**Background**

Research and hospital laboratories hold, mix, heat, freeze and spin small liquid samples in disposable 1.5 mL microcentrifuge tubes with a snap lid. We want our own. Users work gloved, often one-handed, and lose loose lids.

We make laboratory disposables. We have extrusion, thermoforming, injection and blow moulding, printing, automatic assembly and clean packing. Toolmakers, rubber moulders, film suppliers and contract sterilisers serve us.

**Goals**

- Hold 1.5 mL of watery sample with at least 0.1 mL of air below the closure.
- Show 0.1, 0.5, 1.0 and 1.5 mL to within 5%.
- Stay leaktight upside down, through 20 openings.
- Close with at most 50 N of thumb force and open with at most 40 N. The lid stays attached.
- Let pipette tips 8 mm across in as far as the taper.
- Let a 1 mm needle through the shut lid.
- Give a writing field of at least 12 x 8 mm on the side, and a flat lid top.

**Constraints**

- 50 million a year, at a factory cost under 1.5 euro cents each, packed.
- Hangs in existing racks, blocks and rotors. Their holes are 11.0 to 11.6 mm across and taper over the lowest 18 mm. Rim to tip must be 39 to 40.6 mm.
- The densest racks have holes at 13.5 mm one way and 17 mm the other. Shut tubes must fill every hole.
- Customers' centrifuges run to 14,000 g, with fixed-angle or swing-out rotors.
- Stored at -80 °C; autoclaved open at 121 °C; samples also boiled in the shut tube.
- Outside wiped with ethanol or bleach. Nothing may leach into the sample.
- Single use.

# The design

**What the centrifuge and the hole decide**

The hardest load is the spin. The tube will weigh about 1.04 g and carries 1.5 g of sample, so at 14,000 g it pulls on its seat with 0.00254 x 14,000 x 9.81 = 349 N. In a swing-out rotor the liquid also presses outward, by 0.137 MPa for each millimetre of depth.

The hole decides the outside. The body must pass 11.0 mm, yet its flange must still cover a hole of 11.6 mm. The 13.5 mm pitch caps the flange. The wall and the closure have to share what is left.

**One piece or several**

A screw cap with a rubber ring seals well and would survive boiling. It also means a second moulding, a bought ring and an assembly step, 50 million times a year, and two hands to open it. A loose push-in stopper drops the ring but gets lost. At 1.5 cents I choose one moulding: tube, strap and lid in a single shot, with nothing to assemble.

**Plug inside, not skirt outside**

A lid can snap over the flange or plug into the bore. A flange that covers an 11.6 mm hole by 0.5 mm a side is 12.6 mm across. A skirt with 0.6 mm walls around it makes 13.8 mm, more than the pitch. So the lid carries a plug, and the flange can be 13.3 mm across and 1.6 mm thick.

**A material that folds and takes 121 °C**

Polystyrene is clearer but softens below autoclave heat. Polycarbonate takes the heat but cracks in a thin hinge. Low-density polyethylene folds but melts too early. Uncoloured medical polypropylene folds, stands 121 °C, ethanol and bleach, and is cheap. The sample touches only this.

**The wall: volume against spin**

The collar under the flange is 10.8 mm across, which leaves 0.2 mm in the tightest hole. Below it the barrel runs from 10.6 to 10.3 mm, then a cone 18.4 mm high ends in a 2.7 mm tip radius. Rim to tip is 40 mm.

With a 0.75 mm wall, the cone and tip hold 0.54 mL, the barrel 0.98 mL and the bore up to the plug's nose 0.16 mL: 1.68 mL in all. A 1.0 mm wall would take about 0.20 mL from that, and 1.5 mL would reach up into the plug.

Liquid pressure is worst for the wall about 12 mm above the tip, where 21.8 mm of liquid gives 3.0 MPa. With no help from the rotor, the hoop stress is 3.0 x 3.4 / 0.75 = 13.6 MPa, under half of polypropylene's yield of about 30 MPa.

**A seal that moulds without side cores**

The mouth is a bell that narrows to a 9.3 mm bead, with a 9.45 mm groove behind it. The plug's lip is 9.6 mm across. It is squeezed 0.3 mm over the bead, then drops into the groove and stays squeezed by 0.15 mm. That narrow ring is the seal.

The lip stops 0.05 mm up the bead's 14 degree flank, so it keeps pulling the lid down on to the flange. The plug is hollow, with a wall that thins from about 0.6 to 0.45 mm just behind the lip, so that it can give.

A square barb 0.3 mm high would hold harder. It would also be an undercut of 0.6 on 9.3 mm, or 6.5%, and I allow 5% for stripping warm polypropylene. The groove needs 1.6%, and the lip, over its 9.25 mm waist, 3.8%.

The groove leaves 0.66 mm of wall. Carrying the barrel's line up to the flange in place of the wider collar would leave 0.60 mm. If the flange takes the whole load, the stress there is 349 N / 21 mm² = 17 MPa.

**The strap**

The plug's axis lies 21.8 mm from the tube's, and the hinge web is halfway. The web is 0.35 mm thick and the strap 4.6 mm wide. Shut, the strap turns back over the 3.4 mm from the flange's underside to the lid's top. Curled evenly, that is a bend radius of about 1.5 mm and a surface strain of 0.175 / 1.5, about 12%; the thicker ramps bend less, so the web takes more. Polypropylene drawn out by flow across the web takes that as a set. At the wall's 0.75 mm the radius falls to about 1.3 mm, and the sum gives 28%.

**Lid and tab**

The lid is 1.8 mm high, cored from the plug's side to a 1.1 mm plate with a 0.8 mm rim and two 0.7 mm ribs. It fills only through the web, which freezes first; a solid 1.8 mm lid would go on shrinking with nothing to feed it. The outer face stays flat for writing.

The tab ends 8.9 mm from the plug's axis, 2.2 mm beyond the flange. The thumb pushes 19.3 mm from the fold and the plug sits at 10.9 mm, a lever of 1.8. Inside the plug the lid thins to 0.35 mm for the needle.

**Marks and writing field**

Seven volume lines stand 0.03 mm proud on the back, and a matt field 0.02 mm proud on the front. Both are spark-eroded into the cavity, so they need no printing. Lines at 0.1, 0.5, 1.0 and 1.5 mL are split to leave room for figures, which the toolmaker engraves.

**One straight pull**

The undersides of flange, strap and lid lie in one plane, and the mould parts there, clear of the seal. A pin gate at the tip fills the wall evenly round the core and sends melt across the web last. The barrel has 0.5 degrees of draft and the flange and lid edges 3 degrees. The cavity and the plug's inner pin draw first; then groove and lip are stripped while warm.

With 32 cavities and a 10 s cycle, one machine makes 11,520 an hour, or the year's volume in about 4,340 hours.

**After the mould**

Nothing is bought in and nothing is joined. Tubes are moulded, cooled, stripped, inspected by camera and bagged open, in bags printed with a warning not to boil a shut tube without its clip. The user makes the first fold.

**Check against the brief**

- Volume: met, 1.68 mL below the plug, so 0.18 mL of air.
- Marks: heights are within 2% as drawn; moulded tubes to be tested.
- Leaks and 20 openings: to be tested.
- Thumb forces: to be tested; I estimate 35 N to close and 27 N to open.
- Lid attached: the strap holds it; its life over 20 openings is to be tested.
- Pipette tips: met, 8.8 mm clear at the top of the cone.
- Needle: to be tested. The hole does not reseal.
- Writing: met, 15.4 x 10.5 mm on the side, and a flat lid.
- Holes and length: met, at 10.8 and 40 mm. In a sharp-edged 11.0 mm hole the R0.3 fillet holds the flange up by about 0.1 mm.
- Dense racks: missed with tubes set straight. Across, centred flanges clear by 0.2 mm. Along the hinge, tab and folded strap span about 19 mm against 17. Turned by 30 degrees, centred tubes fit, again by about 0.2 mm; in loose holes they may touch. A tab short enough to fit straight would barely pass the flange. The buyer must say whether tubes turned like this will do.
- 14,000 g: missed as drawn. Average stresses, up to 17 MPa, stay below the yield of about 30 MPa, but I expect bending to pass yield locally in the fillet under the flange, and creep in long, warm runs is not worked out. Hole and plug leave no room for more wall. The flange must be thicker, so that it tips less and spares the fillet; by how much, creep included, has to be worked out before the spin test, and it costs some plastic. In a fixed-angle rotor the tilted sample also presses on the plug; the force on lid and seal has to be worked out, then full tubes spun to look for leaks.
- -80 °C and 121 °C: to be tested. The tube is autoclaved open, and thawed before it is opened.
- Boiling shut: missed without a clip. There is no vent, each bar pushes the lid with 7 N, and the hot catch is soft. A lid that pops can scald, so every bag carries the warning, and a reusable clip that clamps lid and flange together on both sides must be sold alongside the tubes. Its shape, which has to clear the folded strap and the tab, has to be worked out, and its hold at boiling heat is to be tested.
- Ethanol and bleach: met by the choice of material.
- Leaching: to be tested. The sample touches only polypropylene, moulded without release agent.
- Cost: not costed; plastic, moulding, inspection and packing have to be added up before release. The single shot, the lack of bought parts and the moulded-in marks serve it.

The model below does not have the thicker flange or the clip yet. The flange must be in before the tube is released, with the clip tested and ready, and the racks need the buyer's answer before the mould is cut.

design.py (build123d, millimetres) builds the pieces and their assembly, and ends with product, the parts list, where each made piece names the folder of its shop programs. Its other words: bodies: what moves as one, the first standing still; holds_by: the pair that keeps a setting, or hand, or load; stops: copies that meet at the end of a range; order: each copy with the way it comes from, and how far; show: about six seconds of the product at work; stands: false if it is held, hung or bolted down; tube: a soft hose that may be pinched shut; limbs: a latch, tab or flap that bends as part of its piece; yearly: how many are made in a year; spec: the ratings, loads, sizes and flows of such a product.

FILE: design.py
"""1.5 mL snap-cap microcentrifuge tube: one polypropylene moulding, open as it leaves the mould."""

from math import asin, atan2, cos, hypot, pi, radians, sin, sqrt, tan

from build123d import *


# Outside: the standard "tube 1.5" form, for rotor, rack and block holes of 11.0 to 11.6
rim_z = 40
flange_d, flange_t = 13.3, 1.6
collar_d, collar_z, step_h = 10.8, 34, 0.1
barrel_d, cone_z, tip_r = 10.6, 18.4, 2.7
wall = 0.75
wall_draft, edge_draft = 0.5, 3
edge_r, neck_r = 0.2, 0.3

# Mouth: a bell that runs in to the retaining bead, the sealing groove behind it, and a ramp down to the barrel's bore
bore_ramp = 0.8
mouth_d, bead_d, groove_d = 10.4, 9.3, 9.45
bead_back, groove_h, groove_out = 0.3, 0.4, 0.5  # heights of the bead's holding flank, the groove's floor and its run-out
draw_down = 0.05  # the shut lip stands so far up that flank, which holds the cap down on the flange

# Cap: a plate with a rim and two ribs. At 17 pitch the shut plates clear; turned by 30 degrees, the tabs also pass the hinge loops
cap_x, cap_t, cap_heel, side_angle = 21.8, 1.8, 8, 26
plate_t, rim_t, boss_d, pocket_r = 1.1, 0.8, 9.9, 0.3
rib_t, rib_pitch = 0.7, 2.2
cap_tab, corner_r = 8.9, 1.2  # end of the lift tab
tab_t, tab_land, ramp_l = 1.4, 1, 0.6  # flat ridge for the thumb under the tab
pierce_d, pierce_t, pierce_blend = 3, 0.35, 1.5  # thin centre for a needle

# Plug: its wall thins toward the lip, which snaps behind the bead and stays tight in the groove; this is the seal
plug_d, waist_d, plug_h, nose_d, nose_r = 9.4, 9.25, 3.7, 8.8, 0.1
lip_d, lip_depth, lip_land, lip_back = 9.6, 3, 0.1, 0.3
hollow_d, hollow_draft, root_r = 8.2, 1.2, 0.4

# Strap, with the web of the living hinge in its middle
web_t, web_l = 0.35, 2.6
knee_x, knee_t, blend_r, heel_r = 7.8, 0.8, 2, 0.6
strap_w = 4.6

# Frosted writing patch in front and scale behind: spark-eroded into the polished mould, so they are matt and stand just proud
patch_z, patch_h, patch_arc, patch_proud = 21.4, 15.4, 115, 0.02
main_marks, half_marks = (100, 500, 1000, 1500), (250, 750, 1250)  # microlitres
tick_h, tick_proud = 0.45, 0.03
line_arc, dash_arc, dash_angle = 76, 24, 44
release_angle = 40


def slope(angle):
    return tan(radians(angle))


flange_z = rim_z - flange_t
barrel_z = collar_z - step_h
seat_z, tab_x = flange_z + cap_t, cap_x + cap_tab
fold_x, fold_z = cap_x / 2, (rim_z + seat_z) / 2
cone_r = barrel_d / 2 - (barrel_z - cone_z) * slope(wall_draft)
cone_angle = atan2(cone_r, cone_z - tip_r) - asin(tip_r / hypot(cone_r, cone_z - tip_r))


def outside(z):
    """The wall's outer radius at height z, above the round tip."""
    if z >= collar_z:
        return collar_d / 2 - (flange_z - z) * slope(wall_draft)
    return cone_r + (z - cone_z) * (slope(wall_draft) if z > cone_z else tan(cone_angle))


def level(microlitres, dz=0.01):
    """The height to which this volume fills the tube."""
    z = wall
    while microlitres > 0:
        z += dz
        r = sqrt((tip_r - wall) ** 2 - (tip_r - z) ** 2) if z < tip_r else outside(z) - wall
        microlitres -= pi * r * r * dz
    return round(z, 1)


def relief(heights, proud, arc, middle):
    """A low field on the wall through heights, arc degrees wide about middle; its ends slope."""
    sunk = wall / 3
    run = (proud + sunk) / slope(release_angle)
    with BuildPart(mode=Mode.PRIVATE) as field:
        with BuildSketch(Plane.XZ.rotated((0, 0, middle - arc / 2))):
            back = [(outside(z) - sunk, z) for z in (heights[-1] + run, heights[0] - run)]
            Polygon(*[(outside(z) + proud, z) for z in heights], *back, align=None)
        revolve(axis=Axis.Z, revolution_arc=arc)
    return field.part


def make_tube():
    with BuildPart() as tube:
        # Cap, with straight sides that run in to the heel and the tab; as wide as the flange
        with BuildSketch(Plane.XY.offset(flange_z)) as outline:
            widest = flange_d / 2 / cos(radians(side_angle))
            half = [(cap_x + x, widest - abs(x) * slope(side_angle)) for x in (cap_tab, 0, -cap_heel)]
            Polygon(*half, *[(x, -y) for x, y in reversed(half)], align=None)
            fillet(outline.vertices().group_by(Axis.X)[1], flange_d / 2)
            fillet(outline.vertices().group_by(Axis.X)[-1], corner_r)
        extrude(amount=cap_t)
        draft(tube.faces().sort_by(Axis.Z)[1:-1], Plane.XY.offset(flange_z), edge_draft)
        fillet(tube.edges().group_by(Axis.Z)[-1], edge_r)

        # Pockets core it out; the rim and the ribs between them carry the tab and land on the flange
        with BuildSketch(Plane.XY.offset(seat_z)) as pockets:
            offset(outline.sketch_local, -rim_t)
            with Locations((cap_x, 0)):
                Circle(boss_d / 2, mode=Mode.SUBTRACT)
                with GridLocations(0, rib_pitch, 1, 2):
                    Rectangle(2 * cap_tab, rib_t, mode=Mode.SUBTRACT)
            at_ribs = pockets.vertices().filter_by_position(Axis.Y, -rib_pitch, rib_pitch)
            fillet({*at_ribs, *pockets.vertices().group_by(Axis.X)[0]}, pocket_r)
        extrude(amount=plate_t - cap_t, mode=Mode.SUBTRACT)
        draft(tube.faces(Select.LAST).group_by(Axis.Z)[1], Plane.XY.offset(seat_z), edge_draft)
        fillet(tube.faces().filter_by(Plane.XY).group_by(Axis.Z)[1].edges(), edge_r)

        # Step under the tab, which leaves the rim's end as a ridge for the thumb
        with BuildSketch(Plane.XZ):
            ridge_x, ridge_z = tab_x - tab_land, flange_z + tab_t
            Polygon((ridge_x, ridge_z), (tab_x, ridge_z), (tab_x, seat_z), (ridge_x - ramp_l, seat_z), align=None)
        extrude(amount=flange_d, both=True, mode=Mode.SUBTRACT)

        # Plug with its lip and nose
        floor_z, lip_z, nose_z = flange_z + plate_t, seat_z + lip_depth, seat_z + plug_h
        with BuildSketch(Plane.XZ.shift_origin((cap_x, 0, 0))) as plug:
            Polygon(
                (0, seat_z),
                (plug_d / 2, seat_z),
                (waist_d / 2, lip_z - lip_back),
                (lip_d / 2, lip_z),
                (lip_d / 2, lip_z + lip_land),
                (nose_d / 2, nose_z),
                (0, nose_z),
                align=None,
            )
            fillet(plug.vertices().group_by(Axis.Y)[-1].sort_by(Axis.X)[-1], nose_r)
        revolve(axis=Axis((cap_x, 0, 0), (0, 0, 1)))
        fillet(tube.edges(Select.LAST).filter_by(GeomType.CIRCLE).group_by(Axis.Z)[0], edge_r)

        # Hollow of the plug, with the piercing zone in its floor
        with Locations((cap_x, 0, (floor_z + nose_z) / 2)):
            Cone(hollow_d / 2, hollow_d / 2 + (nose_z - floor_z) * slope(hollow_draft), nose_z - floor_z, mode=Mode.SUBTRACT)
        foot, mouth = tube.edges(Select.LAST).filter_by(GeomType.CIRCLE).sort_by(Axis.Z)
        fillet(foot, root_r)
        fillet(mouth, nose_r)
        with Locations((cap_x, 0, (flange_z + pierce_t + floor_z) / 2)):
            Cone(pierce_d / 2, pierce_d / 2 + pierce_blend, plate_t - pierce_t, mode=Mode.SUBTRACT)
        fillet(tube.edges(Select.LAST).filter_by(GeomType.CIRCLE), root_r)

        # Strap: ramps down from the flange to the web, and rises again to the cap's heel
        root_x, heel_x = sqrt(flange_d**2 - strap_w**2) / 2 - 2 * edge_r, cap_x - cap_heel + edge_r
        with BuildSketch(Plane.XZ) as strap:
            top = [(heel_x, knee_t), (fold_x + web_l / 2, web_t), (fold_x - web_l / 2, web_t), (knee_x, knee_t), (root_x, flange_t)]
            Polygon((root_x, flange_z), (heel_x, flange_z), *[(x, flange_z + t) for x, t in top], align=None)
            fillet(strap.vertices().filter_by_position(Axis.X, knee_x, fold_x + web_l / 2), blend_r)
        extrude(amount=strap_w / 2, both=True)
        fillet(tube.edges(Select.LAST).filter_by(Axis.Y).sort_by_distance((heel_x, 0, flange_z + knee_t))[0], heel_r)

        # Tip, cone, barrel, collar and flange, with the bell, bead and groove of the mouth
        groove_z = rim_z - lip_depth - draw_down
        with BuildSketch(Plane.XZ) as section:
            with BuildLine():
                outer_tip, inner_tip = [
                    RadiusArc((0, tip_r - r), (r * cos(cone_angle), tip_r - r * sin(cone_angle)), -r) for r in (tip_r, tip_r - wall)
                ]
                bell = TangentArc((bead_d / 2, groove_z + bead_back), (mouth_d / 2, rim_z), tangent=(slope(wall_draft), 1))
                Polyline(
                    outer_tip @ 1,
                    *[(outside(z), z) for z in (cone_z, barrel_z, collar_z, flange_z)],
                    (flange_d / 2, flange_z),
                    (flange_d / 2 - flange_t * slope(edge_draft), rim_z),
                    bell @ 1,
                )
                Polyline(
                    bell @ 0,
                    (groove_d / 2, groove_z),
                    (groove_d / 2 - groove_h * slope(wall_draft), groove_z - groove_h),
                    *[(outside(z) - wall, z) for z in (groove_z - groove_h - groove_out, barrel_z + bore_ramp, barrel_z, cone_z)],
                    inner_tip @ 1,
                )
                Line(outer_tip @ 0, inner_tip @ 0)
            make_face()
            fillet(section.vertices().group_by(Axis.Y)[-2].sort_by(Axis.X)[0], neck_r)
            fillet(section.vertices().group_by(Axis.Y)[-1], edge_r)
        revolve(axis=Axis.Z)

        # Frosted patch; its grain is a finish of the mould, too fine to draw
        add(relief((patch_z, barrel_z, collar_z, patch_z + patch_h), patch_proud, patch_arc, -90))

        ticks = [(level(volume), dash_arc, 90 + side * dash_angle) for volume in main_marks for side in (-1, 1)]
        ticks += [(level(volume), line_arc, 90) for volume in half_marks]
        add([relief((z - tick_h / 2, z + tick_h / 2), tick_proud, arc, middle) for z, arc, middle in ticks])
    return tube.part


if __name__ == "__main__":
    assembly = Compound(children=[
        Location((0, 0, 0)) * make_tube(),  # Tube-1
    ])

shut = 180
on_cap, under_tab = [cap_x, 0, flange_z], [tab_x - tab_land / 2, 0, flange_z + tab_t]
on_flange, on_barrel = [0, -flange_d / 2, rim_z - flange_t / 2], [0, -barrel_d / 2, patch_z + patch_h / 2]
cap_on_tube = ["cap", "Tube-1"]  # the lip behind the bead holds it; the cap's rim on the flange stops it

product = {
    "name": "1.5 mL snap-cap microcentrifuge tube",
    "yearly": 50_000_000,
    "pieces": {"Tube": {"folder": "tube", "material": "PP medical", "finish": "clear #c8c8c8 plastic"}},  # uncoloured, slightly hazy
    "bodies": {"tube": ["Tube-1"]},
    # The web and the thin ends of its ramps curl into a loop, take a set, and let the plug centre itself;
    # here the cap and half the strap turn stiffly about a line halfway between tube and plug, level with the rim
    "limbs": [{
        "name": "cap", "of": "Tube-1", "box": [[fold_x, -flange_d, collar_z], [tab_x + 1, flange_d, seat_z + plug_h + 1]],
        "at": [fold_x, 0, fold_z], "axis": [0, -1, 0], "range": [0, shut], "holds_by": cap_on_tube,
    }],
    "stops": [{"joint": "cap", "at": shut, "between": cap_on_tube}],
    "order": [{"put": ["Tube-1"]}],
    "show": [
        {"move": {"cap": 168}, "seconds": 2},  # swing over
        {"move": {"cap": shut}, "seconds": 0.6},  # press home
        {"move": {"cap": shut}, "seconds": 1.4},
        {"move": {"cap": 150}, "seconds": 0.4},  # pop open
        {"move": {"cap": 0}, "seconds": 1.6},
    ],
    "stands": False,
    "spec": {
        "mates": [["Tube-1", "tube 1.5"]],
        "wetted": ["Tube-1"], "meets": ["water", "ethanol", "bleach", "autoclave"], "rcf": 14000, "grams": 1.04,
        "range_c": [-80, 121],  # autoclaved open, boiled shut only under a clip, thawed before it is opened
        "acts": [
            {"act": "lift", "mate": "bench", "grip": "Tube-1", "at": on_barrel,
             "curve": [[0, 0.01], [50, 0.01]], "source": "worked"},
            {"act": "tube into hole", "mate": "tube 1.5 hole", "grip": "Tube-1", "at": on_flange,
             "curve": [[0, -0.01], [flange_z, -0.01]], "source": "worked"},
            {"act": "pipette tip in", "mate": "tip 200", "hold": "Tube-1",  # it stops short of the floor and touches nothing
             "curve": [[0, 0], [rim_z - wall - 1, 0]], "source": "worked"},
            {"act": "snap cap close", "joint": "cap", "from": 0, "to": shut, "grip": "Tube-1", "at": on_cap, "hold": "Tube-1", "by": [cap_on_tube],
             "curve": [[0, 0], [167, 0.9], [173, 17], [176.5, 35], [178, 28], [179.5, -5], [shut, 25]], "source": "worked"},
            {"act": "tube from hole", "mate": "tube 1.5 hole", "grip": "Tube-1", "at": on_flange,
             "curve": [[0, 0.03], [flange_z, 0.03]], "source": "worked"},
            {"act": "snap cap open", "joint": "cap", "from": shut, "to": 0, "grip": "Tube-1", "at": under_tab, "hold": "Tube-1", "by": [cap_on_tube],
             "curve": [[shut, 19], [179.2, 27], [178, 18], [175, 7], [168, -0.5], [0, 0]], "source": "worked"},
        ],
    },
}
